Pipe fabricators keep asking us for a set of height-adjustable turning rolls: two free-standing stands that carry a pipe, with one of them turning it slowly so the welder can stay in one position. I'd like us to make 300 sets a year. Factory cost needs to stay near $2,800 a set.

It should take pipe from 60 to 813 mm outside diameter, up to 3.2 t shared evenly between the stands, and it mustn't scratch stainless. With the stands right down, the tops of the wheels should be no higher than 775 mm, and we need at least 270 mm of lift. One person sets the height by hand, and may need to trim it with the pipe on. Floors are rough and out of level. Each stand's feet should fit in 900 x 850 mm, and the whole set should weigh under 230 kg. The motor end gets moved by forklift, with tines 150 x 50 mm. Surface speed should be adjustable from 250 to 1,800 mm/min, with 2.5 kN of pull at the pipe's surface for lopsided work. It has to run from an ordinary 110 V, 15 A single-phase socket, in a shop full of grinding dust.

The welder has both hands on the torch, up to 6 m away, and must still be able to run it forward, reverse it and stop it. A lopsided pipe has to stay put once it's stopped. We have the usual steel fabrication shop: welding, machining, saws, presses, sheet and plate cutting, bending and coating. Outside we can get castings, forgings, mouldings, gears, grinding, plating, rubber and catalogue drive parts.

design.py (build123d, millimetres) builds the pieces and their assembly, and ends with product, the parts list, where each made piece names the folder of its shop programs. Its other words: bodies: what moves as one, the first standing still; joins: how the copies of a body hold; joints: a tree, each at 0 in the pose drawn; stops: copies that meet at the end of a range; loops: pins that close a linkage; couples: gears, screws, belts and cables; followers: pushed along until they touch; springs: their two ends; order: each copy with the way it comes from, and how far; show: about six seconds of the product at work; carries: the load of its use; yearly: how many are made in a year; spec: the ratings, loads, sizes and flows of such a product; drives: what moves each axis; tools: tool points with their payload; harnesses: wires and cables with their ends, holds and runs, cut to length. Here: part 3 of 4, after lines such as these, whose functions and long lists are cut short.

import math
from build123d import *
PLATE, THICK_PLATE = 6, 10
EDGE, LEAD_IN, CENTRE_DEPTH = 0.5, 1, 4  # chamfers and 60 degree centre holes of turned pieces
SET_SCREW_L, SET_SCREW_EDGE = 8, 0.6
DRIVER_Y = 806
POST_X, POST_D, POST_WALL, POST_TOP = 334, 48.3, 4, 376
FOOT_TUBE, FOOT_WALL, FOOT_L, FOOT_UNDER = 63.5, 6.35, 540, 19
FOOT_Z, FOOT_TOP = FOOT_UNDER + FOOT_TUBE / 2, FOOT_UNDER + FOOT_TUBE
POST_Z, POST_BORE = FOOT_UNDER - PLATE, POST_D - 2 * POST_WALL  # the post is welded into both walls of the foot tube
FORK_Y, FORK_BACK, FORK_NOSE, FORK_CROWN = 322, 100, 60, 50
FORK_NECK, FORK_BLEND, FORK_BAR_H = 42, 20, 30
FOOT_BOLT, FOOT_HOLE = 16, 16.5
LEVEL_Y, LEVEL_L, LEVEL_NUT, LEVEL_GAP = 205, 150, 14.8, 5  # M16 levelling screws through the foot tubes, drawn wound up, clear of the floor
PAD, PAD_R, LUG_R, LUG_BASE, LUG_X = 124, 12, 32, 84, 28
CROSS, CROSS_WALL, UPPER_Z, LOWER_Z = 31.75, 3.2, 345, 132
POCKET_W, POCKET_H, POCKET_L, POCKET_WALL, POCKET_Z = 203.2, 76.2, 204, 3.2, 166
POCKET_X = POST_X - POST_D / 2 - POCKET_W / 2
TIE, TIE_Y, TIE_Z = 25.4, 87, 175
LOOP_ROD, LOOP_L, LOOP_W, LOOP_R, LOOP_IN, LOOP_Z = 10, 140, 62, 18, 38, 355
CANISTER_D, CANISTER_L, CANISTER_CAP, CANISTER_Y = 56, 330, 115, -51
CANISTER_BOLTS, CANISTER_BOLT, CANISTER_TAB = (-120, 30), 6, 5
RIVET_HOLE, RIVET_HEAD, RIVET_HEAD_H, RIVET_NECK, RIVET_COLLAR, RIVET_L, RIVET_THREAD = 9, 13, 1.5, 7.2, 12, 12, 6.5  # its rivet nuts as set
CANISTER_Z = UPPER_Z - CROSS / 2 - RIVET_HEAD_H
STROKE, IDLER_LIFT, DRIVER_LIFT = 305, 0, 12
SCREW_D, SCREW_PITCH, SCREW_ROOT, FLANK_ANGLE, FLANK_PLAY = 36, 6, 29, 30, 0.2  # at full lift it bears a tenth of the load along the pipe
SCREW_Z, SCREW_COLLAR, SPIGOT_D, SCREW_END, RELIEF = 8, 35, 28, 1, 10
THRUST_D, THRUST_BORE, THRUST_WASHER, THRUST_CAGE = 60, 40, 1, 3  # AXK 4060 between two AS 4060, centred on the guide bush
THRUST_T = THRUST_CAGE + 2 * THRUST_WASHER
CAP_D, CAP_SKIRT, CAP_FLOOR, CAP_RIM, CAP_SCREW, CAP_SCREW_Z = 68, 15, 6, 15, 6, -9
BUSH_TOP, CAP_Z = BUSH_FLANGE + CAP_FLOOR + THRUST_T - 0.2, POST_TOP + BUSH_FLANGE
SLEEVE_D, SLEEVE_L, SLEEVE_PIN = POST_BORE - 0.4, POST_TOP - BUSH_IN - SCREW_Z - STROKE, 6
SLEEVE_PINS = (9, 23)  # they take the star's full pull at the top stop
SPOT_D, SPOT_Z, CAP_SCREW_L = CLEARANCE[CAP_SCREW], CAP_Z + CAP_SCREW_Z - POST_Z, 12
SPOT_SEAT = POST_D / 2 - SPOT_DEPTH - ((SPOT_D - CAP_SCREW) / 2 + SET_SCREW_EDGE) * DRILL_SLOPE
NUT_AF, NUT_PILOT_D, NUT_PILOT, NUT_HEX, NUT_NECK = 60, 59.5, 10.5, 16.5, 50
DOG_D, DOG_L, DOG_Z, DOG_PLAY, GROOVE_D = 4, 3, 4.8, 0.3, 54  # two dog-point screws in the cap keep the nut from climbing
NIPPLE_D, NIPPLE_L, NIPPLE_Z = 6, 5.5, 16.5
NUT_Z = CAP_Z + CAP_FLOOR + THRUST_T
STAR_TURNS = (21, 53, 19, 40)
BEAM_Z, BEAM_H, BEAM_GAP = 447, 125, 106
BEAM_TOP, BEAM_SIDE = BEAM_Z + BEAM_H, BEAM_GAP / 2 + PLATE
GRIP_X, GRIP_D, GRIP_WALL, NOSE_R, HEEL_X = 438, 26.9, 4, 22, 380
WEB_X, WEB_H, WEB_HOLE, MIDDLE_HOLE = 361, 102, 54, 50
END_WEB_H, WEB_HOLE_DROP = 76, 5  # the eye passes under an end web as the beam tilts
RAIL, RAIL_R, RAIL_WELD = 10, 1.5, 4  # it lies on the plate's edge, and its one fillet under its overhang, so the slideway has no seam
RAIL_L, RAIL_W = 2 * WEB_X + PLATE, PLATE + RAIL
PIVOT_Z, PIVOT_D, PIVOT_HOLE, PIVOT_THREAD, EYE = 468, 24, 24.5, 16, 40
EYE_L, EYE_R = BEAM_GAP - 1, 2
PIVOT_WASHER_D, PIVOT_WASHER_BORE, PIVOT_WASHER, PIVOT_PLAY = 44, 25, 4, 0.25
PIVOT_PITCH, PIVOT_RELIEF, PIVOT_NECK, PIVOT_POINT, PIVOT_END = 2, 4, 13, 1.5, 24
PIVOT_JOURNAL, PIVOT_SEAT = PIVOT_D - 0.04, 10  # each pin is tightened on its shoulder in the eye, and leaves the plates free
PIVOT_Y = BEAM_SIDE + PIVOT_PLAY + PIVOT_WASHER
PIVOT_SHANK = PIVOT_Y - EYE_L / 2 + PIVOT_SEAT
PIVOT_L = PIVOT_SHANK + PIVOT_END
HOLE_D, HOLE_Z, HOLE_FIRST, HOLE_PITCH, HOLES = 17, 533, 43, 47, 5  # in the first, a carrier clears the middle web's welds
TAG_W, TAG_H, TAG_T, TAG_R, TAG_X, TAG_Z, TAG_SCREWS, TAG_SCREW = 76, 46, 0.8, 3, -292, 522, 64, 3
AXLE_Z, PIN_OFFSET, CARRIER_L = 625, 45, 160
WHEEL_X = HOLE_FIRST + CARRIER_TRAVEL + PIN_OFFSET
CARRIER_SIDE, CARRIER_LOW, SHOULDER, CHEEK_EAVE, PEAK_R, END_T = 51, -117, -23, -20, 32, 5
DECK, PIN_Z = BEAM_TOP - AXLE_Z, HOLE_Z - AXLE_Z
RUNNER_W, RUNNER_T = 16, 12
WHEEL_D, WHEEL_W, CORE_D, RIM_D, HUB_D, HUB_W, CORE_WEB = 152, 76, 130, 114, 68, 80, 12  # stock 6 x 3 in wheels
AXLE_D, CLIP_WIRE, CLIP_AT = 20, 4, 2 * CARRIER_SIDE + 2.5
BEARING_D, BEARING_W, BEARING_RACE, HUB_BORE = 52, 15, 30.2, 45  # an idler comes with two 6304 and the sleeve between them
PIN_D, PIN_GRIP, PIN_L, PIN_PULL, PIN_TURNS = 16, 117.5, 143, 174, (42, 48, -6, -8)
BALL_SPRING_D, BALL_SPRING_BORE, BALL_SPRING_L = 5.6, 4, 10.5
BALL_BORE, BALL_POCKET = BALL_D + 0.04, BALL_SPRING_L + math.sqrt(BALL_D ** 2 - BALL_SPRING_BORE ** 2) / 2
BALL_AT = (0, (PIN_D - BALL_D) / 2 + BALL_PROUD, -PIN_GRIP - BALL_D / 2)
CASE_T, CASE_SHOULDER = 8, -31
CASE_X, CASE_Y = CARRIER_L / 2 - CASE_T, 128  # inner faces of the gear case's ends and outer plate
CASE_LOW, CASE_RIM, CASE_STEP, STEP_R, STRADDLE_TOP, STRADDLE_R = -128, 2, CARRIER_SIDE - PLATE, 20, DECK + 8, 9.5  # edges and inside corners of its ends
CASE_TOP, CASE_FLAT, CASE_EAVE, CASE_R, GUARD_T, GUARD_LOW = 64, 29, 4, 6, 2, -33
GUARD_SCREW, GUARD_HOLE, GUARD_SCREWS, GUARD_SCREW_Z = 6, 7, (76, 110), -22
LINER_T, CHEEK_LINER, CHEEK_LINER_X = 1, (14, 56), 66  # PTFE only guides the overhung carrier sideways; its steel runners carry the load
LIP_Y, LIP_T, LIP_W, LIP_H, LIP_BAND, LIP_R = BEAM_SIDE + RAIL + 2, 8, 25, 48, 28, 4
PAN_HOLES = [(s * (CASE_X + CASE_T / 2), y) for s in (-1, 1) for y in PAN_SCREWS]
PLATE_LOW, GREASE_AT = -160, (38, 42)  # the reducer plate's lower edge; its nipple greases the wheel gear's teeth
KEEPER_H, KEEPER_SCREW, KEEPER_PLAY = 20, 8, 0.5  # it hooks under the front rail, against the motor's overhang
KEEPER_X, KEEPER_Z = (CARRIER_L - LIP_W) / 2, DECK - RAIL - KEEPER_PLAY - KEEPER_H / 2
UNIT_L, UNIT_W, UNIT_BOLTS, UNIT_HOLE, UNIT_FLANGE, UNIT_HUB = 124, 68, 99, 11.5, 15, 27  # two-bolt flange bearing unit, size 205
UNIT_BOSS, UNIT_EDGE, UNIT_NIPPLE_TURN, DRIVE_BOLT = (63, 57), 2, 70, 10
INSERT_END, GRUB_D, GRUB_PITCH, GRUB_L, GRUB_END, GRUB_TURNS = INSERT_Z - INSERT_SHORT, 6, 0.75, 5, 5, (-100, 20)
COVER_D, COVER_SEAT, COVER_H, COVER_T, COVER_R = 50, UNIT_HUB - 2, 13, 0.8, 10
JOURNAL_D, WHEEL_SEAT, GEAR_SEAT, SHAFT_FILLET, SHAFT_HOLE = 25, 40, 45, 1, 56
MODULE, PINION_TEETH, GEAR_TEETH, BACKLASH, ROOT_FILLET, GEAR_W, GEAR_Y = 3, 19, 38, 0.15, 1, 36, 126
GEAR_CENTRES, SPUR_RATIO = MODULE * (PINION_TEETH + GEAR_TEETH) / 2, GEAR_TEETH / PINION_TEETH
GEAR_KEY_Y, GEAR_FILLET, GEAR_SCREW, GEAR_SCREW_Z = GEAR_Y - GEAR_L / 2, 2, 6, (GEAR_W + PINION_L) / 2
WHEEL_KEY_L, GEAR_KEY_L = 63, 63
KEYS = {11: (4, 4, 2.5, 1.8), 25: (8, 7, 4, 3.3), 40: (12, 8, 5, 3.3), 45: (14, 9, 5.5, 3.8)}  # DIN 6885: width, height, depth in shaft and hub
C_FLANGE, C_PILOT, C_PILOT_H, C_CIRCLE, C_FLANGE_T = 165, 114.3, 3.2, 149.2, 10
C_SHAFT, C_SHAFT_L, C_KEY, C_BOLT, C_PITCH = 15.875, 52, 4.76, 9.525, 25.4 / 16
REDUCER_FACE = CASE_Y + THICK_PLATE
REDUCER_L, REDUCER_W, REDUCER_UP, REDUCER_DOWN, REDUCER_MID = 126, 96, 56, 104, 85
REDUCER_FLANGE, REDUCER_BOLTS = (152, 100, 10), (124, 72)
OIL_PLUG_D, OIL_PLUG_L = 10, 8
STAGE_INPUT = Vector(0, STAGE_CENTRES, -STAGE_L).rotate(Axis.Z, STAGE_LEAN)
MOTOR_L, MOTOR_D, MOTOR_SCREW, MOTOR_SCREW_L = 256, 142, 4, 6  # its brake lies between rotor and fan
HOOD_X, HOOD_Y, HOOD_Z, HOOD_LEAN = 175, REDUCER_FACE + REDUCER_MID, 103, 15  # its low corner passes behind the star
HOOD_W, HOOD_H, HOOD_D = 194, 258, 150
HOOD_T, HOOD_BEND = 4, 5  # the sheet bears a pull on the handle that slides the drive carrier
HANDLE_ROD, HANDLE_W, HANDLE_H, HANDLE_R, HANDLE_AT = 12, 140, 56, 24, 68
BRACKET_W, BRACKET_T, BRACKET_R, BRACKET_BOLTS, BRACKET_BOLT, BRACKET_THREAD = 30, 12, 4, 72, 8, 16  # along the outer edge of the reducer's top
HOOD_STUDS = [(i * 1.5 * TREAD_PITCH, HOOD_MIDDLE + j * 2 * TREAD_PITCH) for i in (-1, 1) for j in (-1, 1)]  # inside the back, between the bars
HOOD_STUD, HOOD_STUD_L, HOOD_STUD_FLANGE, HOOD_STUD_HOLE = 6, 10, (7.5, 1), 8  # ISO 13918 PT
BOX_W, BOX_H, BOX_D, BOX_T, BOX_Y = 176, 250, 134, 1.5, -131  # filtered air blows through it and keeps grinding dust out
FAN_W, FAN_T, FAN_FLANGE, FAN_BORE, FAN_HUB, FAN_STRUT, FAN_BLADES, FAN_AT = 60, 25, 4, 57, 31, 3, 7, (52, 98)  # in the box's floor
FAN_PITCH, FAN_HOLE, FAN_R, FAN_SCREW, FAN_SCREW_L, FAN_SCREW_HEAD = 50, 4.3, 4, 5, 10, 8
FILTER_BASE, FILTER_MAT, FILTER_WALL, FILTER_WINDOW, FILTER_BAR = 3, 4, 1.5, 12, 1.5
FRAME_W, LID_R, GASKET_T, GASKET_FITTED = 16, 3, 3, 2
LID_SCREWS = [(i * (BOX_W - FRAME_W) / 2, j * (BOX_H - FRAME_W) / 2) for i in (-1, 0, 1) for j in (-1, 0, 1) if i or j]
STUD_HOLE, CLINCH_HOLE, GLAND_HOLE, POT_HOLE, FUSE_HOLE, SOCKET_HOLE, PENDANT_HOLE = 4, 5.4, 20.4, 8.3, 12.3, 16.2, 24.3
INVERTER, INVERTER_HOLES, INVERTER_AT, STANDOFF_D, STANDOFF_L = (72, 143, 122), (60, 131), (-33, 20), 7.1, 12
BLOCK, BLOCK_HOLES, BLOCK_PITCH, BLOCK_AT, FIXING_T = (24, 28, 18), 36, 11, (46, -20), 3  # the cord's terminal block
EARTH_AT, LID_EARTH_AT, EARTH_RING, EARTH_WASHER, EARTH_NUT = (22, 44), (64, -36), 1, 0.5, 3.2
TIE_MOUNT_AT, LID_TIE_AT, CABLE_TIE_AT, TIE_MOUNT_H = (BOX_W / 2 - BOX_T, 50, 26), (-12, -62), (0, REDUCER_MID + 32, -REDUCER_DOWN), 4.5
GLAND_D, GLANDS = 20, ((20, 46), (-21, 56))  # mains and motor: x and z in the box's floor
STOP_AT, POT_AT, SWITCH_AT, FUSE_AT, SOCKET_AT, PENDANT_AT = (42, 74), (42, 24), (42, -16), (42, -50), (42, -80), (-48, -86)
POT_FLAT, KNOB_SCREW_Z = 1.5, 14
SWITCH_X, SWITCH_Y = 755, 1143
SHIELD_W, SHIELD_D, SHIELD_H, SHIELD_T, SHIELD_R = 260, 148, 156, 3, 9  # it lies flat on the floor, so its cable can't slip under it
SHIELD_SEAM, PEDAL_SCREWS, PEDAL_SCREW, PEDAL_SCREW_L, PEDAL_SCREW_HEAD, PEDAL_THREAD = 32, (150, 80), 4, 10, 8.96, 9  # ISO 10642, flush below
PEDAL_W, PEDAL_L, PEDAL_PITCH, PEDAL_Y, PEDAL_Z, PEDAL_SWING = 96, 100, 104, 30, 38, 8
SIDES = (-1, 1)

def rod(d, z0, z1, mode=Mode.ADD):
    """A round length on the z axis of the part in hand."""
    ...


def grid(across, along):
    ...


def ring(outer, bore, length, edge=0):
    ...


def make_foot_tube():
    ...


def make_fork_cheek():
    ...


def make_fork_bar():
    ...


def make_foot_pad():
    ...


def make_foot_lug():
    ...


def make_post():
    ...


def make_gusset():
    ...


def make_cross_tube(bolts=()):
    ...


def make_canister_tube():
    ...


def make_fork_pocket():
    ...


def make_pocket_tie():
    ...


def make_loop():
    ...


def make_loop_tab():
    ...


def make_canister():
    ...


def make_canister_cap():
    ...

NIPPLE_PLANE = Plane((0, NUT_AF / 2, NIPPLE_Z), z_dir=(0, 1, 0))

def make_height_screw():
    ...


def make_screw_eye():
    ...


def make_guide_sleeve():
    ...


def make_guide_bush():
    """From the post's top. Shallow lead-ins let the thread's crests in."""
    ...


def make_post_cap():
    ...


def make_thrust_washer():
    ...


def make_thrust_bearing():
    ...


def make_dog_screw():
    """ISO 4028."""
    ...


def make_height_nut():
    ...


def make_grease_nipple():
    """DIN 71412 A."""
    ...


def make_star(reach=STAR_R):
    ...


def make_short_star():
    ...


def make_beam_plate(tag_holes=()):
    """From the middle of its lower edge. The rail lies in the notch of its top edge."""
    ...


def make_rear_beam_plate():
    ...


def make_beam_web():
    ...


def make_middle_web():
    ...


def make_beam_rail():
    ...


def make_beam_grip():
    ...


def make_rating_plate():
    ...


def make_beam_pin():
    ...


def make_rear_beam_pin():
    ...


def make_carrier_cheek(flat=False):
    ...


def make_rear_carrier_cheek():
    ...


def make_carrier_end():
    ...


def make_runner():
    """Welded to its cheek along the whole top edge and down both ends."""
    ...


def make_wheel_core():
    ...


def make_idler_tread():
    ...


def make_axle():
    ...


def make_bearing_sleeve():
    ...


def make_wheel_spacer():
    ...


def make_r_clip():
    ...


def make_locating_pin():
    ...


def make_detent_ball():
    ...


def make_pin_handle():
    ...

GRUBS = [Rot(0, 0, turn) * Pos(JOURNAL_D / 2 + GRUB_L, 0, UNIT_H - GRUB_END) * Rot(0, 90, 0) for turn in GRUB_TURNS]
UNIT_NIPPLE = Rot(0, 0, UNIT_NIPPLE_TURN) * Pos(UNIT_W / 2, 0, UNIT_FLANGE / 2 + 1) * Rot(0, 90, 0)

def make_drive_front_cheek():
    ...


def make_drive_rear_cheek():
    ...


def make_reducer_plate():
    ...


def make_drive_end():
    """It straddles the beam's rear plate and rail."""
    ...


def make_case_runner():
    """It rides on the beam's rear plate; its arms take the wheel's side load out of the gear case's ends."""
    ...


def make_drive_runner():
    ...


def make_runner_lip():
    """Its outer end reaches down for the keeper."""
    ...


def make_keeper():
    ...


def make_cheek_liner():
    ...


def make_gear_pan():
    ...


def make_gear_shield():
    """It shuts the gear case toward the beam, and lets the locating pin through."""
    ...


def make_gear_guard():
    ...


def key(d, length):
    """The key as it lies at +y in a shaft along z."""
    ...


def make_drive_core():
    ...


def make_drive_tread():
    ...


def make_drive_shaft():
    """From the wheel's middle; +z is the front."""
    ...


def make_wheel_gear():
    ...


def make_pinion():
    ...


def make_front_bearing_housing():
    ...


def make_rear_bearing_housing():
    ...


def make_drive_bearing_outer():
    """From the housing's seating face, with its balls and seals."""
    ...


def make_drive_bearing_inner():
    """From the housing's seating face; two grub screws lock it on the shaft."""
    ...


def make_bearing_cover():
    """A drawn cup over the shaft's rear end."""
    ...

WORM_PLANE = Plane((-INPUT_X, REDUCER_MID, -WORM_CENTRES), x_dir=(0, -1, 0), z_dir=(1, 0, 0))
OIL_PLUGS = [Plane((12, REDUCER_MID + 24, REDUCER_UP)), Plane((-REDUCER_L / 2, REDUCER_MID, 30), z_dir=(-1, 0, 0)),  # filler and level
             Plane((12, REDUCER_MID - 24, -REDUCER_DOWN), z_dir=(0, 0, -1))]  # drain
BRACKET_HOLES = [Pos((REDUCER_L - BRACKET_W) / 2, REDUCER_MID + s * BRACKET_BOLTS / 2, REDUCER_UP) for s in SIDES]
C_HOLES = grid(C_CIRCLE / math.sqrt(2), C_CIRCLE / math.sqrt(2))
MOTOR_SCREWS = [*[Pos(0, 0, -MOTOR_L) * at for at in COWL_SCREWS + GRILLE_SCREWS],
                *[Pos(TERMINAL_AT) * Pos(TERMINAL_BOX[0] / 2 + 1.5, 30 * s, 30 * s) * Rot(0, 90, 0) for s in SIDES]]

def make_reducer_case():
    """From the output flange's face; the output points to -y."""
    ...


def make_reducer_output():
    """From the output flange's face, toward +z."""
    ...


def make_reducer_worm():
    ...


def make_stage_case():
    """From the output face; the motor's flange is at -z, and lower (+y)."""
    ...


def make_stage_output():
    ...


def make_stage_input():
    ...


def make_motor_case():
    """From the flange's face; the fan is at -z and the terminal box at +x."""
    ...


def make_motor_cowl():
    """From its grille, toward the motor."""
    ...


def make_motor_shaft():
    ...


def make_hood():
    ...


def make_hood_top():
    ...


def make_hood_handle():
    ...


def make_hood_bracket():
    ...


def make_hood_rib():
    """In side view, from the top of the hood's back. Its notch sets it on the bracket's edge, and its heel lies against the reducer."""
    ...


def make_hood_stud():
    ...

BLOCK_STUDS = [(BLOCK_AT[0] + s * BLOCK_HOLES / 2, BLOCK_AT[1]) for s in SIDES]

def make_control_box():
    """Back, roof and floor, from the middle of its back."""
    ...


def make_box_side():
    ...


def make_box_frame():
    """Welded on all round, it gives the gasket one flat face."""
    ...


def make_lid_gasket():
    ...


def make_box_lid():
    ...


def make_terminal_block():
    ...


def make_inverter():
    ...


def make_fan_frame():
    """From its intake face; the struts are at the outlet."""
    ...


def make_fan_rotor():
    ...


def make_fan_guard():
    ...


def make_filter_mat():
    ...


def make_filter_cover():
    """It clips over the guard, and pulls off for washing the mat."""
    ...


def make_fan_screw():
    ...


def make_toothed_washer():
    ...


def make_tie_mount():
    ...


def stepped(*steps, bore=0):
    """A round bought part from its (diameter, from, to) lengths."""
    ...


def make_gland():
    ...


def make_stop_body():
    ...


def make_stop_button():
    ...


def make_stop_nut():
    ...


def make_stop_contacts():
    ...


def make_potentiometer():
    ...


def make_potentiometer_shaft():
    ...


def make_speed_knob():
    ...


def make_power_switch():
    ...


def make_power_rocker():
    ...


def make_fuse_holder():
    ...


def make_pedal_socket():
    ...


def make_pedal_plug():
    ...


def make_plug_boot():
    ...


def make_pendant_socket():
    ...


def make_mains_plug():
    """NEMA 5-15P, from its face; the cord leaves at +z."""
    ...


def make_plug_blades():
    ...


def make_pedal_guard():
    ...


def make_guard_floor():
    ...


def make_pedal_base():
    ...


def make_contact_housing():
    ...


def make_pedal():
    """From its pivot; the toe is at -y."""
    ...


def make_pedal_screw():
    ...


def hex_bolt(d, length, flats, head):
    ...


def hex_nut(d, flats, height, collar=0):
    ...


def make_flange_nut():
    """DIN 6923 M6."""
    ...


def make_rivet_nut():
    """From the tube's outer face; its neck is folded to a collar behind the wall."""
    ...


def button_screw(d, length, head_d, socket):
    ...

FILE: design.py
def set_screw(d, length):
    with BuildPart() as screw:
        rod(d, -length, 0)
        chamfer(screw.edges().sort_by(Axis.Z)[0], SET_SCREW_EDGE)
        with BuildSketch():
            RegularPolygon(d / 4, 6, major_radius=False)
        extrude(amount=-0.4 * d, mode=Mode.SUBTRACT)
    return screw.part


# Places

X, Y, Z = Vector(1, 0, 0), Vector(0, 1, 0), Vector(0, 0, 1)
FRONT, REAR, ACROSS, OVER = Rot(90, 0, 0), Rot(90, 180, 0), Location(Plane.YZ), Rot(180, 0, 0)  # z to -y, +y, +x, -z
LEFT = ACROSS * Rot(0, 180, 0)

IDLER, DRIVER = STANDS = [Pos(0, 0, 0), Pos(0, DRIVER_Y, 0)]
LIFTS = [IDLER_LIFT, DRIVER_LIFT]
POSTS = [stand * Pos(s * POST_X, 0, 0) * Rot(0, 0, 90 - 90 * s) for stand in STANDS for s in SIDES]
FEET = [stand * Pos(i * POST_X, j * FORK_Y, FOOT_Z) for stand in STANDS for i in SIDES for j in SIDES]
FORKS = [foot * Rot(0, 0, 0 if k % 2 else 180) for k, foot in enumerate(FEET)]
LEVELS = [stand * Pos(i * POST_X, j * LEVEL_Y, FOOT_TOP) for stand in STANDS for i in SIDES for j in SIDES]
CANISTER_TABS = [DRIVER * Pos(x, 0, CANISTER_Z - CANISTER_TAB) * OVER for x in CANISTER_BOLTS]
NUTS = [Pos(post.position) * Pos(0, 0, NUT_Z) for post in POSTS]
SCREWS = [nut * Pos(0, 0, SCREW_Z - NUT_Z + LIFTS[k // 2]) for k, nut in enumerate(NUTS)]
BEAMS = [stand * Pos(0, 0, lift) for stand, lift in zip(STANDS, LIFTS)]
PIVOTS = [beam * Pos(s * POST_X, 0, PIVOT_Z) for beam in BEAMS for s in SIDES]
TAGS = [beam * Pos(TAG_X, BEAM_SIDE, TAG_Z) * REAR for beam in BEAMS]
*CARRIERS, DRIVE = [beam * Pos(s * WHEEL_X, 0, AXLE_Z) for beam in BEAMS for s in SIDES]
WHEELS = [carrier * FRONT for carrier in CARRIERS]
AXLES = [wheel * Pos(0, 0, CARRIER_SIDE) for wheel in WHEELS]
CLIPS = [axle * Pos(0, 0, -CLIP_AT) * Rot(0, turn, 0) for axle, turn in zip(AXLES, (180, 0, 0))]
PINS = [BEAMS[k // 2] * Pos(SIDES[k % 2] * (WHEEL_X - PIN_OFFSET), -BEAM_SIDE, HOLE_Z) * FRONT * Rot(0, 0, turn) for k, turn in enumerate(PIN_TURNS)]
BALL_SPRINGS = [pin * Pos(BALL_AT) * REAR * Pos(0, 0, -BALL_POCKET) for pin in PINS]
UNITS = [DRIVE * Pos(0, -CARRIER_SIDE, 0) * FRONT, DRIVE * Pos(0, REDUCER_FACE, 0) * REAR]
GEARS = [DRIVE * Pos(0, GEAR_Y, z) * FRONT for z in (0, -GEAR_CENTRES)]
NIPPLES = [*[at * Location(NIPPLE_PLANE) for at in NUTS], *[at * UNIT_NIPPLE for at in UNITS], DRIVE * Pos(GREASE_AT[0], REDUCER_FACE, GREASE_AT[1]) * REAR]
REDUCER = DRIVE * Pos(0, REDUCER_FACE, -GEAR_CENTRES)
STAGE = REDUCER * Location(WORM_PLANE)
MOTOR = STAGE * Pos(STAGE_INPUT)
HOOD = DRIVE * Pos(HOOD_X, HOOD_Y, HOOD_Z) * Rot(0, HOOD_LEAN, 0) * ACROSS
BOX = HOOD * Pos(0, BOX_Y, HOOD_T)
FRAME = BOX * Pos(0, 0, BOX_D)
LID = FRAME * Pos(0, 0, 2 * BOX_T + GASKET_FITTED)
STOP = LID * Pos(STOP_AT)
BOX_GLANDS = [BOX * Pos(x, -BOX_H / 2, z) * FRONT for x, z in GLANDS]
FILTER = BOX * Pos(FAN_AT[0], -BOX_H / 2, FAN_AT[1]) * FRONT
FAN = FILTER * OVER * Pos(0, 0, BOX_T)
FAN_GUARD = FAN * Pos(0, 0, FAN_T)  # it keeps the wires out of the blades
STANDOFFS = [BOX * Pos(INVERTER_AT) * Pos(spot) for spot in grid(*INVERTER_HOLES)]
EARTH_STUDS = [BOX * Pos(EARTH_AT), LID * Pos(LID_EARTH_AT) * OVER]
EARTH_RINGS = [stud * Pos(0, 0, z) for z in (0, EARTH_RING + EARTH_WASHER + EARTH_NUT) for stud in EARTH_STUDS]  # cord, lid, bonds, pedals
TIE_MOUNTS = [BOX * Pos(TIE_MOUNT_AT) * LEFT, LID * Pos(*LID_TIE_AT, -BOX_T) * OVER * Rot(Z=90), REDUCER * Pos(CABLE_TIE_AT) * OVER * Rot(Z=90)]
SHIELD = Pos(SWITCH_X, SWITCH_Y, SHIELD_T)
PEDALS = [SHIELD * Pos(s * PEDAL_PITCH / 2, PEDAL_Y, PEDAL_Z) for s in SIDES]
MAINS_PLUG = Pos(428, 492, 13.5) * Rot(0, 0, 48) * FRONT

if __name__ == "__main__":
    foot_tube, fork_cheek, fork_bar, foot_pad, foot_lug = make_foot_tube(), make_fork_cheek(), make_fork_bar(), make_foot_pad(), make_foot_lug()
    post, gusset, cross_tube, loop, loop_tab = make_post(), make_gusset(), make_cross_tube(), make_loop(), make_loop_tab()
    fork_pocket, pocket_tie = make_fork_pocket(), make_pocket_tie()
    height_screw, screw_eye, guide_sleeve, post_cap = make_height_screw(), make_screw_eye(), make_guide_sleeve(), make_post_cap()
    thrust_washer, height_nut, star, grease_nipple = make_thrust_washer(), make_height_nut(), make_star(), make_grease_nipple()
    short_star = make_short_star()
    guide_bush, thrust_bearing, dog_screw = make_guide_bush(), make_thrust_bearing(), make_dog_screw()
    beam_plate, rear_beam_plate, beam_web, beam_rail, beam_grip = make_beam_plate(), make_rear_beam_plate(), make_beam_web(), make_beam_rail(), make_beam_grip()
    middle_web, rating_plate, beam_pin, rear_beam_pin = make_middle_web(), make_rating_plate(), make_beam_pin(), make_rear_beam_pin()
    carrier_cheek, rear_carrier_cheek = make_carrier_cheek(), make_rear_carrier_cheek()
    carrier_end, runner, drive_end, hood_stud = make_carrier_end(), make_runner(), make_drive_end(), make_hood_stud()
    wheel_core, idler_tread, axle, bearing_sleeve, wheel_spacer = make_wheel_core(), make_idler_tread(), make_axle(), make_bearing_sleeve(), make_wheel_spacer()
    r_clip, locating_pin, pin_handle, detent_ball = make_r_clip(), make_locating_pin(), make_pin_handle(), make_detent_ball()
    cheek_liner, box_side, gland, tie_mount = make_cheek_liner(), make_box_side(), make_gland(), make_tie_mount()
    insert_inner, insert_outer, grub_screw = make_drive_bearing_inner(), make_drive_bearing_outer(), set_screw(GRUB_D, GRUB_L)
    pedal, pedal_screw = make_pedal(), make_pedal_screw()
    inner_ring, outer_ring = ring(BEARING_RACE, AXLE_D, BEARING_W), ring(BEARING_D, BEARING_RACE + 0.7, BEARING_W, EDGE)
    spring_pin, eye_pin = [stepped((SLEEVE_PIN, -length / 2, length / 2), bore=3.6) for length in (SCREW_D, EYE)]
    detent_spring = ring(BALL_SPRING_D, BALL_SPRING_BORE, BALL_SPRING_L)
    foot_bolt, foot_nut = hex_bolt(FOOT_BOLT, 100, 24, 10), hex_nut(FOOT_BOLT, 24, 14.8, 4.8)
    level_screw, level_nut = hex_bolt(FOOT_BOLT, LEVEL_L, 24, 10), hex_nut(FOOT_BOLT, 24, LEVEL_NUT)
    bearing_bolt, reducer_bolt, flange_bolt = hex_bolt(DRIVE_BOLT, 25, 16, 6.4), hex_bolt(DRIVE_BOLT, 20, 16, 6.4), hex_bolt(C_BOLT, 22.2, 14.3, 6)
    keeper_bolt, bracket_bolt, flange_nut = hex_bolt(KEEPER_SCREW, 16, 13, 5.3), hex_bolt(BRACKET_BOLT, 25, 13, 5.3), make_flange_nut()
    canister_bolt, canister_washer, rivet_nut = hex_bolt(CANISTER_BOLT, 20, 10, 4), ring(12, 6.4, 1.6), make_rivet_nut()
    tag_screw, screw_m4, guard_screw = button_screw(3, 6, 5.7, 2), button_screw(4, 8, 7.6, 2.5), button_screw(6, 8, 10.5, 4)
    cap_screw, gear_screw = set_screw(CAP_SCREW, CAP_SCREW_L), set_screw(GEAR_SCREW, SET_SCREW_L)
    pin_washer = ring(PIVOT_WASHER_D, PIVOT_WASHER_BORE, PIVOT_WASHER)
    fan_guard, fan_screw = make_fan_guard(), make_fan_screw()
    oil_plug, motor_screw = hex_bolt(OIL_PLUG_D, OIL_PLUG_L, 13, 4), hex_bolt(MOTOR_SCREW, MOTOR_SCREW_L, 7, 2.8)
    stud_m4, earth_stud, nut_m4, toothed_washer = stepped((4, 0, 10)), stepped((4, 0, 12)), hex_nut(4, 7, EARTH_NUT), make_toothed_washer()
    clinch_nut, gland_nut = stepped((7.9, 0, 2), (CLINCH_HOLE, -0.9, 0), bore=4), hex_nut(GLAND_D, 26, 6)
    standoff = stepped((STANDOFF_D, 0, STANDOFF_L), bore=4)

    assembly = Compound(children=[
        *[at * Pos(0, 0, FOOT_Z) * foot_tube for at in POSTS],  # Foot tube
        *[at * Pos(s * (FOOT_TUBE + PLATE) / 2, 0, 0) * ACROSS * fork_cheek for at in FORKS for s in SIDES],  # Fork cheek
        *[at * Pos(0, FORK_NOSE - PLATE / 2, (FORK_BAR_H - FOOT_TUBE) / 2) * FRONT * fork_bar for at in FORKS],  # Fork bar
        *[at * Pos(0, 0, POST_Z) * post for at in POSTS],  # Post
        *[at * Rot(0, 0, turn) * Pos(0, POST_D / 2, FOOT_TOP) * ACROSS * gusset for at in POSTS for turn in (0, 180)],  # Gusset
        *[at * Pos(0, 0, LOOP_Z) * loop_tab for at in POSTS],  # Loop tab
        *[at * Pos(LOOP_IN, 0, LOOP_Z) * loop for at in POSTS],  # Loop
        *[IDLER * Pos(0, 0, z) * cross_tube for z in (LOWER_Z, UPPER_Z)],  # Cross tube
        DRIVER * Pos(0, 0, UPPER_Z) * make_canister_tube(),  # Canister tube-1
        *[DRIVER * Pos(s * POCKET_X, 0, POCKET_Z) * fork_pocket for s in SIDES],  # Fork pocket
        *[DRIVER * Pos(0, s * TIE_Y, TIE_Z) * Rot(0, 0, 90) * pocket_tie for s in SIDES],  # Pocket tie
        *[DRIVER * Pos(x, 0, UPPER_Z - CROSS / 2) * rivet_nut for x in CANISTER_BOLTS],  # Rivet nut
        DRIVER * Pos(0, CANISTER_Y, CANISTER_Z) * make_canister(),  # Canister-1
        DRIVER * Pos(CANISTER_L / 2, CANISTER_Y, CANISTER_Z) * ACROSS * make_canister_cap(),  # Canister cap-1
        *[at * canister_washer for at in CANISTER_TABS],  # Canister washer
        *[at * Pos(0, 0, 1.6) * canister_bolt for at in CANISTER_TABS],  # Canister bolt
        *[at * Pos(0, 0, PLATE / 2 - FOOT_Z) * foot_pad for at in FEET],  # Foot pad
        *[at * Pos(s * LUG_X, 0, 0) * ACROSS * foot_lug for at in FEET for s in SIDES],  # Foot lug
        *[at * LEFT * Pos(0, 0, FOOT_TUBE / 2 + PLATE) * foot_bolt for at in FEET],  # Foot bolt
        *[at * ACROSS * Pos(0, 0, FOOT_TUBE / 2 + PLATE) * foot_nut for at in FEET],  # Foot nut
        *[at * level_nut for at in LEVELS],  # Levelling nut
        *[at * Pos(0, 0, LEVEL_NUT) * level_nut for at in LEVELS],  # Levelling locknut
        *[at * Pos(0, 0, LEVEL_GAP + LEVEL_L - FOOT_TOP) * level_screw for at in LEVELS],  # Levelling screw

        *[at * Pos(0, 0, POST_TOP) * guide_bush for at in POSTS],  # Guide bush
        *[at * Pos(0, 0, CAP_Z) * post_cap for at in POSTS],  # Post cap
        *[at * Pos(0, 0, CAP_Z + CAP_SCREW_Z) * way * Pos(0, 0, SPOT_SEAT + CAP_SCREW_L) * cap_screw for at in POSTS for way in (FRONT, REAR)],  # Cap set screw

        *[at * Pos(0, 0, NUT_Z + DOG_Z) * way * Pos(0, 0, GROOVE_D / 2 + DOG_PLAY + SET_SCREW_L) * dog_screw for at in POSTS for way in (FRONT, REAR)],  # Dog screw
        *[at * Pos(0, 0, -z) * thrust_washer for at in NUTS for z in (THRUST_T, THRUST_WASHER)],  # Thrust washer
        *[at * Pos(0, 0, THRUST_WASHER - THRUST_T) * thrust_bearing for at in NUTS],  # Thrust bearing
        *[at * height_nut for at in NUTS],  # Height nut
        *[at * Pos(0, 0, NUT_PILOT + NUT_HEX + THICK_PLATE / 2) * Rot(0, 0, turn) * star for at, turn in zip(NUTS[:2], STAR_TURNS[:2])],  # Star
        *[at * Pos(0, 0, NUT_PILOT + NUT_HEX + THICK_PLATE / 2) * Rot(0, 0, turn) * short_star for at, turn in zip(NUTS[2:], STAR_TURNS[2:])],  # Short star
        *[at * grease_nipple for at in NIPPLES],  # Grease nipple
        *[at * height_screw for at in SCREWS],  # Height screw
        *[at * guide_sleeve for at in SCREWS],  # Guide sleeve
        *[at * Pos(0, 0, z) * FRONT * spring_pin for at in SCREWS for z in SLEEVE_PINS],  # Spring pin
        *[at * screw_eye for at in PIVOTS],  # Screw eye
        *[at * ACROSS * eye_pin for at in PIVOTS],  # Eye pin

        *[at * Pos(0, PLATE / 2 - BEAM_SIDE, BEAM_Z) * FRONT * beam_plate for at in BEAMS],  # Beam plate
        *[at * Pos(0, BEAM_SIDE - PLATE / 2, BEAM_Z) * FRONT * rear_beam_plate for at in BEAMS],  # Rear beam plate
        *[at * Pos(s * WEB_X, 0, BEAM_TOP - END_WEB_H / 2) * ACROSS * beam_web for at in BEAMS for s in SIDES],  # Beam web
        *[at * Pos(0, 0, BEAM_TOP - WEB_H / 2) * ACROSS * middle_web for at in BEAMS],  # Middle web
        *[at * Pos(0, s * (BEAM_GAP + RAIL_W) / 2, BEAM_TOP - RAIL / 2) * beam_rail for at in BEAMS for s in SIDES],  # Beam rail
        *[at * Pos(s * GRIP_X, BEAM_GAP / 2, BEAM_TOP - NOSE_R) * FRONT * beam_grip for at in BEAMS for s in SIDES],  # Beam grip
        *[at * Pos(0, 0, TAG_T / 2) * rating_plate for at in TAGS],  # Rating plate
        *[at * Pos(s * TAG_SCREWS / 2, 0, TAG_T) * tag_screw for at in TAGS for s in SIDES],  # Rating plate screw
        *[at * way * Pos(0, 0, PIVOT_Y - PIVOT_WASHER) * pin_washer for at in PIVOTS for way in (FRONT, REAR)],  # Beam pin washer
        *[at * FRONT * Pos(0, 0, PIVOT_Y) * beam_pin for at in PIVOTS],  # Beam pin
        *[at * REAR * Pos(0, 0, PIVOT_Y) * rear_beam_pin for at in PIVOTS],  # Rear beam pin

        *[at * Pos(0, 0, CARRIER_SIDE - PLATE / 2) * carrier_cheek for at in WHEELS],  # Carrier cheek
        *[at * Pos(0, 0, PLATE / 2 - CARRIER_SIDE) * rear_carrier_cheek for at in WHEELS],  # Rear carrier cheek
        *[at * Pos(s * (CARRIER_L - END_T) / 2, 0, (SHOULDER + CARRIER_LOW) / 2) * ACROSS * carrier_end for at in CARRIERS for s in SIDES],  # Carrier end
        *[at * Pos(0, -s * (CARRIER_SIDE + RUNNER_W / 2), DECK + RUNNER_T / 2) * runner for at in CARRIERS for s in SIDES],  # Runner
        *[at * wheel_core for at in WHEELS],  # Wheel core
        *[at * idler_tread for at in WHEELS],  # Idler tread
        *[at * way * Pos(0, 0, HUB_W / 2 - BEARING_W) * outer_ring for at in CARRIERS for way in (FRONT, REAR)],  # Wheel bearing outer
        *[at * way * Pos(0, 0, HUB_W / 2 - BEARING_W) * inner_ring for at in CARRIERS for way in (FRONT, REAR)],  # Wheel bearing inner
        *[at * Pos(0, 0, BEARING_W - HUB_W / 2) * bearing_sleeve for at in WHEELS],  # Bearing sleeve
        *[at * way * Pos(0, 0, HUB_W / 2) * wheel_spacer for at in CARRIERS for way in (FRONT, REAR)],  # Wheel spacer
        *[at * axle for at in AXLES],  # Axle
        *[at * r_clip for at in CLIPS],  # R-clip
        *[at * locating_pin for at in PINS],  # Locating pin
        *[at * pin_handle for at in PINS],  # Pin handle
        *[at * Pos(BALL_AT) * detent_ball for at in PINS],  # Detent ball
        *[at * detent_spring for at in BALL_SPRINGS],  # Detent spring

        DRIVE * Pos(0, THICK_PLATE / 2 - CARRIER_SIDE, 0) * FRONT * make_drive_front_cheek(),  # Drive front cheek-1
        DRIVE * Pos(0, CARRIER_SIDE - PLATE / 2, 0) * FRONT * make_drive_rear_cheek(),  # Drive rear cheek-1
        DRIVE * Pos(0, CASE_Y + THICK_PLATE / 2, 0) * FRONT * make_reducer_plate(),  # Reducer plate-1
        *[DRIVE * Pos(s * (CASE_X + CASE_T / 2), 0, 0) * ACROSS * drive_end for s in SIDES],  # Drive end
        DRIVE * Pos(0, 0, DECK + RUNNER_T / 2) * make_case_runner(),  # Case runner-1
        DRIVE * Pos(0, -(CARRIER_SIDE + LIP_Y) / 2, DECK + RUNNER_T / 2) * make_drive_runner(),  # Drive runner-1
        *[DRIVE * way * Pos(s * CHEEK_LINER_X, (DECK + CARRIER_LOW) / 2, CARRIER_SIDE + LINER_T / 2) * cheek_liner for way in (FRONT, REAR) for s in SIDES],  # Cheek liner
        DRIVE * Pos(0, -LIP_Y - LIP_T / 2, 0) * FRONT * make_runner_lip(),  # Runner lip-1
        DRIVE * Pos(KEEPER_X, RAIL / 2 - LIP_Y, KEEPER_Z) * FRONT * make_keeper(),  # Keeper-1
        DRIVE * Pos(KEEPER_X, -LIP_Y - LIP_T, KEEPER_Z) * FRONT * keeper_bolt,  # Keeper bolt-1
        DRIVE * Pos(0, 0, CASE_LOW) * make_gear_pan(),  # Gear pan-1
        *[DRIVE * Pos(x, y, CASE_LOW - GUARD_T) * OVER * screw_m4 for x, y in PAN_HOLES],  # Pan screw
        DRIVE * Pos(0, LIP_Y + 1 + GUARD_T / 2, 0) * FRONT * make_gear_shield(),  # Gear shield-1
        DRIVE * Pos(0, (CASE_Y + CARRIER_SIDE) / 2, 0) * FRONT * make_gear_guard(),  # Gear guard-1
        *[DRIVE * Pos(0, y, GUARD_SCREW_Z) * way * Pos(0, 0, CARRIER_L / 2 + GUARD_T) * guard_screw for way in (LEFT, ACROSS) for y in GUARD_SCREWS],  # Guard screw
        DRIVE * FRONT * make_drive_core(),  # Drive core-1
        DRIVE * FRONT * make_drive_tread(),  # Drive tread-1
        DRIVE * FRONT * make_drive_shaft(),  # Drive shaft-1
        DRIVE * FRONT * key(WHEEL_SEAT, WHEEL_KEY_L),  # Wheel key-1
        DRIVE * Pos(0, GEAR_KEY_Y, 0) * FRONT * key(GEAR_SEAT, GEAR_KEY_L),  # Gear key-1
        GEARS[0] * make_wheel_gear(),  # Wheel gear-1
        GEARS[1] * make_pinion(),  # Pinion-1
        *[at * Pos(0, d / 2 + KEYS[d][1] - KEYS[d][2] + SET_SCREW_L, GEAR_SCREW_Z) * REAR * gear_screw for at, d in zip(GEARS, (GEAR_SEAT, JOURNAL_D))],  # Gear set screw
        UNITS[0] * make_front_bearing_housing(),  # Front bearing housing-1
        UNITS[1] * make_rear_bearing_housing(),  # Rear bearing housing-1
        *[at * insert_outer for at in UNITS],  # Drive bearing outer
        *[at * insert_inner for at in UNITS],  # Drive bearing inner
        *[at * grub * grub_screw for at in UNITS for grub in GRUBS],  # Bearing grub screw
        UNITS[1] * Pos(0, 0, COVER_SEAT) * make_bearing_cover(),  # Bearing cover-1
        *[at * Pos(s * UNIT_BOLTS / 2, 0, UNIT_FLANGE) * bearing_bolt for at in UNITS for s in SIDES],  # Bearing bolt

        REDUCER * make_reducer_case(),  # Reducer case-1
        REDUCER * FRONT * make_reducer_output(),  # Reducer output-1
        STAGE * make_reducer_worm(),  # Reducer worm-1
        *[REDUCER * Location(at) * oil_plug for at in OIL_PLUGS],  # Oil plug
        *[REDUCER * REAR * Pos(x, y, REDUCER_FLANGE[2]) * reducer_bolt for x, y in grid(*REDUCER_BOLTS)],  # Reducer bolt
        STAGE * make_stage_case(),  # Stage case-1
        STAGE * make_stage_output(),  # Stage output-1
        MOTOR * make_stage_input(),  # Stage input-1
        MOTOR * make_motor_case(),  # Motor case-1
        MOTOR * Pos(0, 0, -MOTOR_L) * make_motor_cowl(),  # Motor cowl-1
        MOTOR * make_motor_shaft(),  # Motor shaft-1
        *[MOTOR * at * motor_screw for at in MOTOR_SCREWS],  # Motor screw
        *[at * Pos(x, y, C_FLANGE_T) * flange_bolt for at in (STAGE, MOTOR) for x, y in C_HOLES],  # Flange bolt

        REDUCER * Pos((REDUCER_L - BRACKET_W) / 2, REDUCER_MID, REDUCER_UP) * make_hood_bracket(),  # Hood bracket-1
        *[REDUCER * at * Pos(0, 0, BRACKET_T) * bracket_bolt for at in BRACKET_HOLES],  # Bracket bolt
        DRIVE * Pos(HOOD_X, HOOD_Y, HOOD_Z) * FRONT * make_hood_rib(),  # Hood rib-1
        HOOD * make_hood(),  # Hood-1
        HOOD * Pos(0, 0, HOOD_D / 2) * REAR * make_hood_top(),  # Hood top-1
        HOOD * Pos(0, 0, HANDLE_AT) * make_hood_handle(),  # Hood handle-1
        *[HOOD * Pos(x, y, HOOD_T) * hood_stud for x, y in HOOD_STUDS],  # Hood stud
        *[HOOD * Pos(x, y, HOOD_T + BOX_T) * flange_nut for x, y in HOOD_STUDS],  # Hood nut
        BOX * make_control_box(),  # Control box-1
        *[BOX * Pos(s * (BOX_W - BOX_T) / 2, 0, BOX_D / 2) * ACROSS * box_side for s in SIDES],  # Box side
        FRAME * make_box_frame(),  # Box frame-1
        FRAME * Pos(0, 0, BOX_T) * make_lid_gasket(),  # Lid gasket-1
        LID * make_box_lid(),  # Box lid-1
        *[FRAME * Pos(spot) * OVER * clinch_nut for spot in LID_SCREWS],  # Clinch nut
        *[LID * Pos(spot) * screw_m4 for spot in LID_SCREWS],  # Lid screw
        BOX * Pos(*INVERTER_AT, STANDOFF_L) * make_inverter(),  # Inverter-1
        *[at * standoff for at in STANDOFFS],  # Inverter standoff
        *[at * Pos(0, 0, STANDOFF_L + FIXING_T) * screw_m4 for at in STANDOFFS],  # Inverter screw
        BOX * Pos(*BLOCK_AT, BOX_T) * make_terminal_block(),  # Terminal block-1
        *[BOX * Pos(spot) * stud_m4 for spot in BLOCK_STUDS],  # Terminal stud
        *[BOX * Pos(x, y, BOX_T + FIXING_T) * nut_m4 for x, y in BLOCK_STUDS],  # Terminal nut
        *[at * earth_stud for at in EARTH_STUDS],  # Earth stud
        *[at * Pos(0, 0, BOX_T) * toothed_washer for at in EARTH_RINGS],  # Earth washer
        *[at * Pos(0, 0, BOX_T + EARTH_RING + EARTH_WASHER) * nut_m4 for at in EARTH_RINGS],  # Earth nut
        *[at * tie_mount for at in TIE_MOUNTS],  # Tie mount
        *[at * gland for at in BOX_GLANDS],  # Gland
        *[at * OVER * Pos(0, 0, BOX_T) * gland_nut for at in BOX_GLANDS],  # Gland nut
        FAN * make_fan_frame(),  # Fan frame-1
        FAN * make_fan_rotor(),  # Fan rotor-1
        FAN_GUARD * fan_guard,  # Fan guard-1
        FILTER * fan_guard,  # Filter guard-1
        *[at * Pos(x, y, FILTER_BASE) * fan_screw for at in (FILTER, FAN_GUARD) for x, y in grid(FAN_PITCH, FAN_PITCH)],  # Fan screw
        FILTER * Pos(0, 0, FILTER_BASE) * make_filter_mat(),  # Filter mat-1
        FILTER * make_filter_cover(),  # Filter cover-1
        STOP * make_stop_body(),  # Stop button body-1
        STOP * make_stop_button(),  # Stop button-1
        LID * Pos(*STOP_AT, -BOX_T) * OVER * make_stop_nut(),  # Stop button nut-1
        STOP * make_stop_contacts(),  # Stop button contacts-1
        LID * Pos(POT_AT) * make_potentiometer(),  # Potentiometer-1
        LID * Pos(POT_AT) * hex_nut(8, 11, 2.5),  # Potentiometer nut-1
        LID * Pos(POT_AT) * make_potentiometer_shaft(),  # Potentiometer shaft-1
        LID * Pos(POT_AT) * make_speed_knob(),  # Speed knob-1
        LID * Pos(POT_AT) * Pos(0, POT_FLAT + 8, KNOB_SCREW_Z) * REAR * set_screw(4, 8),  # Knob screw-1
        LID * Pos(SWITCH_AT) * make_power_switch(),  # Power switch-1
        LID * Pos(SWITCH_AT) * make_power_rocker(),  # Power rocker-1
        LID * Pos(FUSE_AT) * make_fuse_holder(),  # Fuse holder-1
        LID * Pos(*FUSE_AT, -BOX_T) * OVER * hex_nut(12, 15, 4),  # Fuse holder nut-1
        LID * Pos(SOCKET_AT) * make_pedal_socket(),  # Pedal socket-1
        LID * Pos(SOCKET_AT) * hex_nut(16, 19, 2.5),  # Pedal socket nut-1
        LID * Pos(SOCKET_AT) * make_pedal_plug(),  # Pedal plug-1
        LID * Pos(SOCKET_AT) * make_plug_boot(),  # Plug boot-1
        LID * Pos(PENDANT_AT) * make_pendant_socket(),  # Pendant socket-1
        LID * Pos(*PENDANT_AT, -BOX_T) * OVER * hex_nut(24, 28, 3),  # Pendant socket nut-1
        MAINS_PLUG * make_mains_plug(),  # Mains plug-1
        MAINS_PLUG * make_plug_blades(),  # Plug blades-1

        SHIELD * make_pedal_guard(),  # Pedal guard-1
        SHIELD * make_guard_floor(),  # Guard floor-1
        SHIELD * make_pedal_base(),  # Pedal base-1
        SHIELD * make_contact_housing(),  # Contact housing-1
        *[at * pedal for at in PEDALS],  # Pedal
        *[SHIELD * Pos(x, y, -SHIELD_T) * OVER * pedal_screw for x, y in grid(*PEDAL_SCREWS)],  # Pedal screw
    ])


# Product

def one(name, k):
    return f"{name}-{k + 1}"


def lot(name, k, count=2):
    """The k-th set of so many copies."""
    return [one(name, k * count + i) for i in range(count)]


def spot(place, *local):
    return [round(v, 3) for v in (place * Pos(*local)).position]


def heading(place, local):
    return (place * Pos(local)).position - place.position


def put(copies, way=None, travel=60):
    step = {"put": [copies] if isinstance(copies, str) else copies}
    return step if way is None else {**step, "from": list(way), "travel": travel}


def lead(copies, *moves):
    return {**put(copies), "path": [list(move) for move in moves]}


def group(name, *steps):
    return {"group": name, "steps": list(steps)}


def made(names, material, finish, **more):
    return {name: {"folder": name.lower().replace(" ", "_"), "material": material, "finish": finish, **more} for name in names.split(", ")}


def unit(sold_as, *parts):
    """The pieces of one bought unit, each as name, material, finish, grams and its threads."""
    return {name: {"bought": sold_as, "material": material, "finish": finish, "grams": grams, **({"threads": threads} if threads else {})}
            for name, material, finish, grams, *threads in parts}


def thread(male, d, pitch, z0, z1, x=0, y=0):
    return {"male": male, "d": d, "pitch": pitch, "from": [x, y, z0], "to": [x, y, z1]}


def tapped(mouth_at, d, pitch, depth):
    return {"male": False, "d": d, "pitch": pitch, "from": spot(mouth_at), "to": spot(mouth_at, 0, 0, -depth)}


def welds(first, second):
    return [[a, b, "weld"] for a in first for b in second]  # MIG fillets; TIG on the hood and the control box


STEEL, STRONG_STEEL, ALUMINIUM = "mild steel S235", "structural steel S355", "aluminium 5052-H32"
BLACK, YELLOW, ORANGE, BLUE, GREY = "#121214 paint", "#f0d416 paint", "#f0621e paint", "#1a2438 paint", "#565f66 paint"
STAND_NAMES = ["idler", "driver"]
LIFT_NAMES = [f"{stand} {jack}" for stand in STAND_NAMES for jack in ("left lift", "lift")]
WHEEL_NAMES = ["idler left", "idler right", "driver left", "drive"]
OUT, UP = heading(HOOD, Z), heading(HOOD, Y)

pieces = {
    **made("Fork cheek, Fork bar, Gusset, Loop tab, Cross tube, Canister tube, Fork pocket, Pocket tie, Foot pad, Foot lug, Post cap, Star, Short star", STEEL, BLACK),
    **made("Beam web, Middle web, Beam grip, Gear pan, Gear shield, Gear guard", STEEL, YELLOW),
    **made("Beam plate, Rear beam plate, Beam rail, Carrier cheek, Rear carrier cheek, Carrier end, Runner, "
           "Drive front cheek, Drive rear cheek, Reducer plate, Drive end, Case runner, Drive runner, Runner lip, Keeper", STRONG_STEEL, YELLOW),
    **made("Foot tube, Post, Loop, Height nut", STRONG_STEEL, BLACK),
    **made("Screw eye", STRONG_STEEL, "blackened steel", threads=[
        {"male": False, "d": PIVOT_THREAD, "pitch": PIVOT_PITCH, "from": [0, s * (EYE_L / 2 - PIVOT_SEAT), 0], "to": [0, s * SPIGOT_D / 2, 0]} for s in SIDES]),
    **made("Wheel gear, Pinion", "steel C45", "blackened steel"),
    **made("Guide bush, Guide sleeve", "bronze CuSn12", "bronze"),
    **made("Cheek liner", "PTFE slideway liner", "#4a5a52 plastic"),
    **made("Lid gasket", "foam", "black rubber"),  # closed-cell EPDM
    **made("Beam pin, Rear beam pin", "steel C45", "#dcb45a zinc steel", threads=[thread(True, PIVOT_THREAD, PIVOT_PITCH, -PIVOT_SHANK - PIVOT_RELIEF, -PIVOT_L)]),
    **made("Rating plate", ALUMINIUM, BLACK),
    **made("Axle", "steel C45", "zinc steel"),
    **made("Wheel spacer", "free-cutting steel 11SMnPb30", "zinc steel"),
    **made("Height screw, Drive shaft", "alloy steel 42CrMo4", "blackened steel"),
    **made("Hood, Hood top, Hood rib, Hood bracket", ALUMINIUM, "aluminium"),
    **made("Hood handle", "aluminium 6061-T4", "aluminium"),
    **made("Control box, Box side, Box frame, Box lid", "steel DC01", "#2b2b2e paint"),
    **made("Pedal guard, Guard floor", STEEL, ORANGE),
    **{name: {"bought": size} for name, size in {
        "Levelling screw": "ISO4017 M16x150", "Levelling locknut": "ISO4032 M16",
        "Foot bolt": "ISO4017 M16x100", "Foot nut": "ISO7040 M16", "Canister bolt": "ISO4017 M6x20", "Canister washer": "ISO7089 M6",
        "Cap set screw": "ISO4026 M6x12", "Gear set screw": "ISO4026 M6x8", "Guard screw": "ISO7380 M6x8",
        "Beam pin washer": "ISO7089 M24", "Keeper bolt": "ISO4017 M8x16", "Bearing bolt": "ISO4017 M10x25", "Pan screw": "ISO7380 M4x8",
        "Reducer bolt": "ISO4017 M10x20", "Bracket bolt": "ISO4017 M8x25",
        "Clinch nut": "CLINCH M4", "Lid screw": "ISO7380 M4x8", "Inverter standoff": "STANDOFF M4x12", "Inverter screw": "ISO7380 M4x8",
        "Earth stud": "STUD M4x12", "Earth nut": "ISO4032 M4", "Terminal stud": "STUD M4x10", "Terminal nut": "ISO4032 M4",
        "Knob screw": "ISO4026 M4x8", "Pedal screw": "ISO10642 M4x10"}.items()},
    "Rating plate screw": {"bought": "ISO7380 M3x6", "finish": "zinc steel"},
    "Levelling nut": {"bought": "ISO4032 M16", "material": "steel", "finish": BLACK},  # plain steel, welded and coated with the base
    **unit("slotted spring pin ISO 8752 6 x 36, heavy duty", ("Spring pin", "spring steel", "blackened steel", 5)),
    **unit("slotted spring pin ISO 8752 6 x 40, heavy duty", ("Eye pin", "spring steel", "blackened steel", 5.6)),
    "Rivet nut": {"bought": "blind rivet nut M6, flat head, sheet 3-5.5, steel", "material": "zinc steel", "finish": "zinc steel", "grams": 4.7, "set": True,
                  "threads": [thread(False, CANISTER_BOLT, 1, RIVET_L - RIVET_THREAD, RIVET_L)]},
    **unit("weld stud M6 x 10, ISO 13918 PT, aluminium AlMg3", ("Hood stud", "aluminium 5754", "aluminium", 0.8, thread(True, HOOD_STUD, 1, HOOD_STUD_FLANGE[1], HOOD_STUD_L))),
    **unit("serrated flange nut M6, class 8, zinc plated, DIN 6923", ("Hood nut", "steel", "zinc steel", 3.8, thread(False, HOOD_STUD, 1, 0, 6))),
    **unit("grease nipple M6, DIN 71412 A, straight", ("Grease nipple", "zinc steel", "zinc steel", 3, thread(True, NIPPLE_D, 1, 0, -NIPPLE_L))),
    "R-clip": {"bought": "R-clip 4 mm, for 16 to 20 mm pin, DIN11024, zinc-plated", "material": "spring steel", "finish": "zinc steel", "grams": 18, "flexible": True},
    **unit("parallel key DIN6885 A 12 x 8 x 63, steel C45", ("Wheel key", "steel C45", "bright steel", 45)),
    **unit("parallel key DIN6885 A 14 x 9 x 63, steel C45", ("Gear key", "steel C45", "bright steel", 59)),
    **unit("hexagon bolt 3/8-16 x 7/8, grade 5", ("Flange bolt", "steel", "zinc steel", 19, thread(True, C_BOLT, C_PITCH, 0, -22.2))),
    **unit("detent pin 16 x 117.5 with coated loop handle", ("Locating pin", "steel C45", "zinc steel", 250), ("Pin handle", "steel", "#f4561e plastic", 80),
           ("Detent ball", "bearing steel 100Cr6", "bright steel", 0.9), ("Detent spring", "spring steel", "bright steel", 0.5)),
    **unit("manual canister 56 x 330 with push-on cap", ("Canister", "HDPE", "black plastic", 140), ("Canister cap", "HDPE", "black plastic", 70)),
    **unit("dog point set screw M6 x 8, ISO 4028", ("Dog screw", "steel", "blackened steel", 1, thread(True, CAP_SCREW, 1, 0, DOG_L - SET_SCREW_L))),
    **unit("needle roller thrust bearing AXK 4060 with two AS 4060 washers, 40 x 60 x 5, 114 kN static",
           ("Thrust bearing", "bearing steel 100Cr6", "bright steel", 16), ("Thrust washer", "bearing steel 100Cr6", "bright steel", 12)),
    **unit("polyurethane wheel 152 x 76, 95 Shore A on cast iron, bore 20, with two sealed 6304 bearings and their sleeve, 1100 kg",
           ("Wheel core", "cast iron", BLACK, 3630), ("Idler tread", "cast polyurethane", "#b8241c plastic", 440), ("Bearing sleeve", "steel", "zinc steel", 115),
           ("Wheel bearing outer", "bearing steel 100Cr6", "bright steel", 100), ("Wheel bearing inner", "bearing steel 100Cr6", "bright steel", 45)),
    **unit("polyurethane drive wheel 152 x 76, 95 Shore A on cast iron, bore 40 H7 with keyway DIN 6885, 1100 kg",
           ("Drive core", "cast iron", BLACK, 3900), ("Drive tread", "cast polyurethane", "#26262a plastic", 440)),
    **unit("two-bolt flange bearing unit UCFT205, shaft 25, bolts 99 apart, 14 kN dynamic, 7.85 kN static; the rear one with its end cover",
           *[(f"{side} bearing housing", "cast iron", finish, 430, tapped(UNIT_NIPPLE, NIPPLE_D, 1, NIPPLE_D)) for side, finish in (("Front", BLACK), ("Rear", YELLOW))],
           ("Drive bearing outer", "bearing steel 100Cr6", "blackened steel", 105), ("Bearing cover", "steel DC01", YELLOW, 20),
           ("Drive bearing inner", "bearing steel 100Cr6", "blackened steel", 86, *[tapped(at, GRUB_D, GRUB_PITCH, GRUB_L) for at in GRUBS]),
           ("Bearing grub screw", "steel", "blackened steel", 0.8, thread(True, GRUB_D, GRUB_PITCH, 0, -GRUB_L))),

    **unit("worm reducer, 63 centres, ratio 60, NEMA 56C input, output flange with 80 pilot and 25 shaft, 160 N m",
           ("Reducer case", "cast iron", BLUE, 9200, *[tapped(at, BRACKET_BOLT, 1.25, BRACKET_THREAD) for at in BRACKET_HOLES]),
           ("Reducer output", "steel C45", "bright steel", 2000), ("Reducer worm", "case-hardening steel 16MnCr5", "bright steel", 800),
           ("Oil plug", "steel", "zinc steel", 9)),
    **unit("single-stage helical reducer, 63 centres, ratio 3.33, NEMA 56C input and output",
           ("Stage case", "cast iron", BLUE, 4800, *[thread(False, C_BOLT, C_PITCH, 0, -18, *at) for at in C_HOLES]),
           ("Stage output", "steel C45", "bright steel", 640), ("Stage input", "steel C45", "bright steel", 390)),
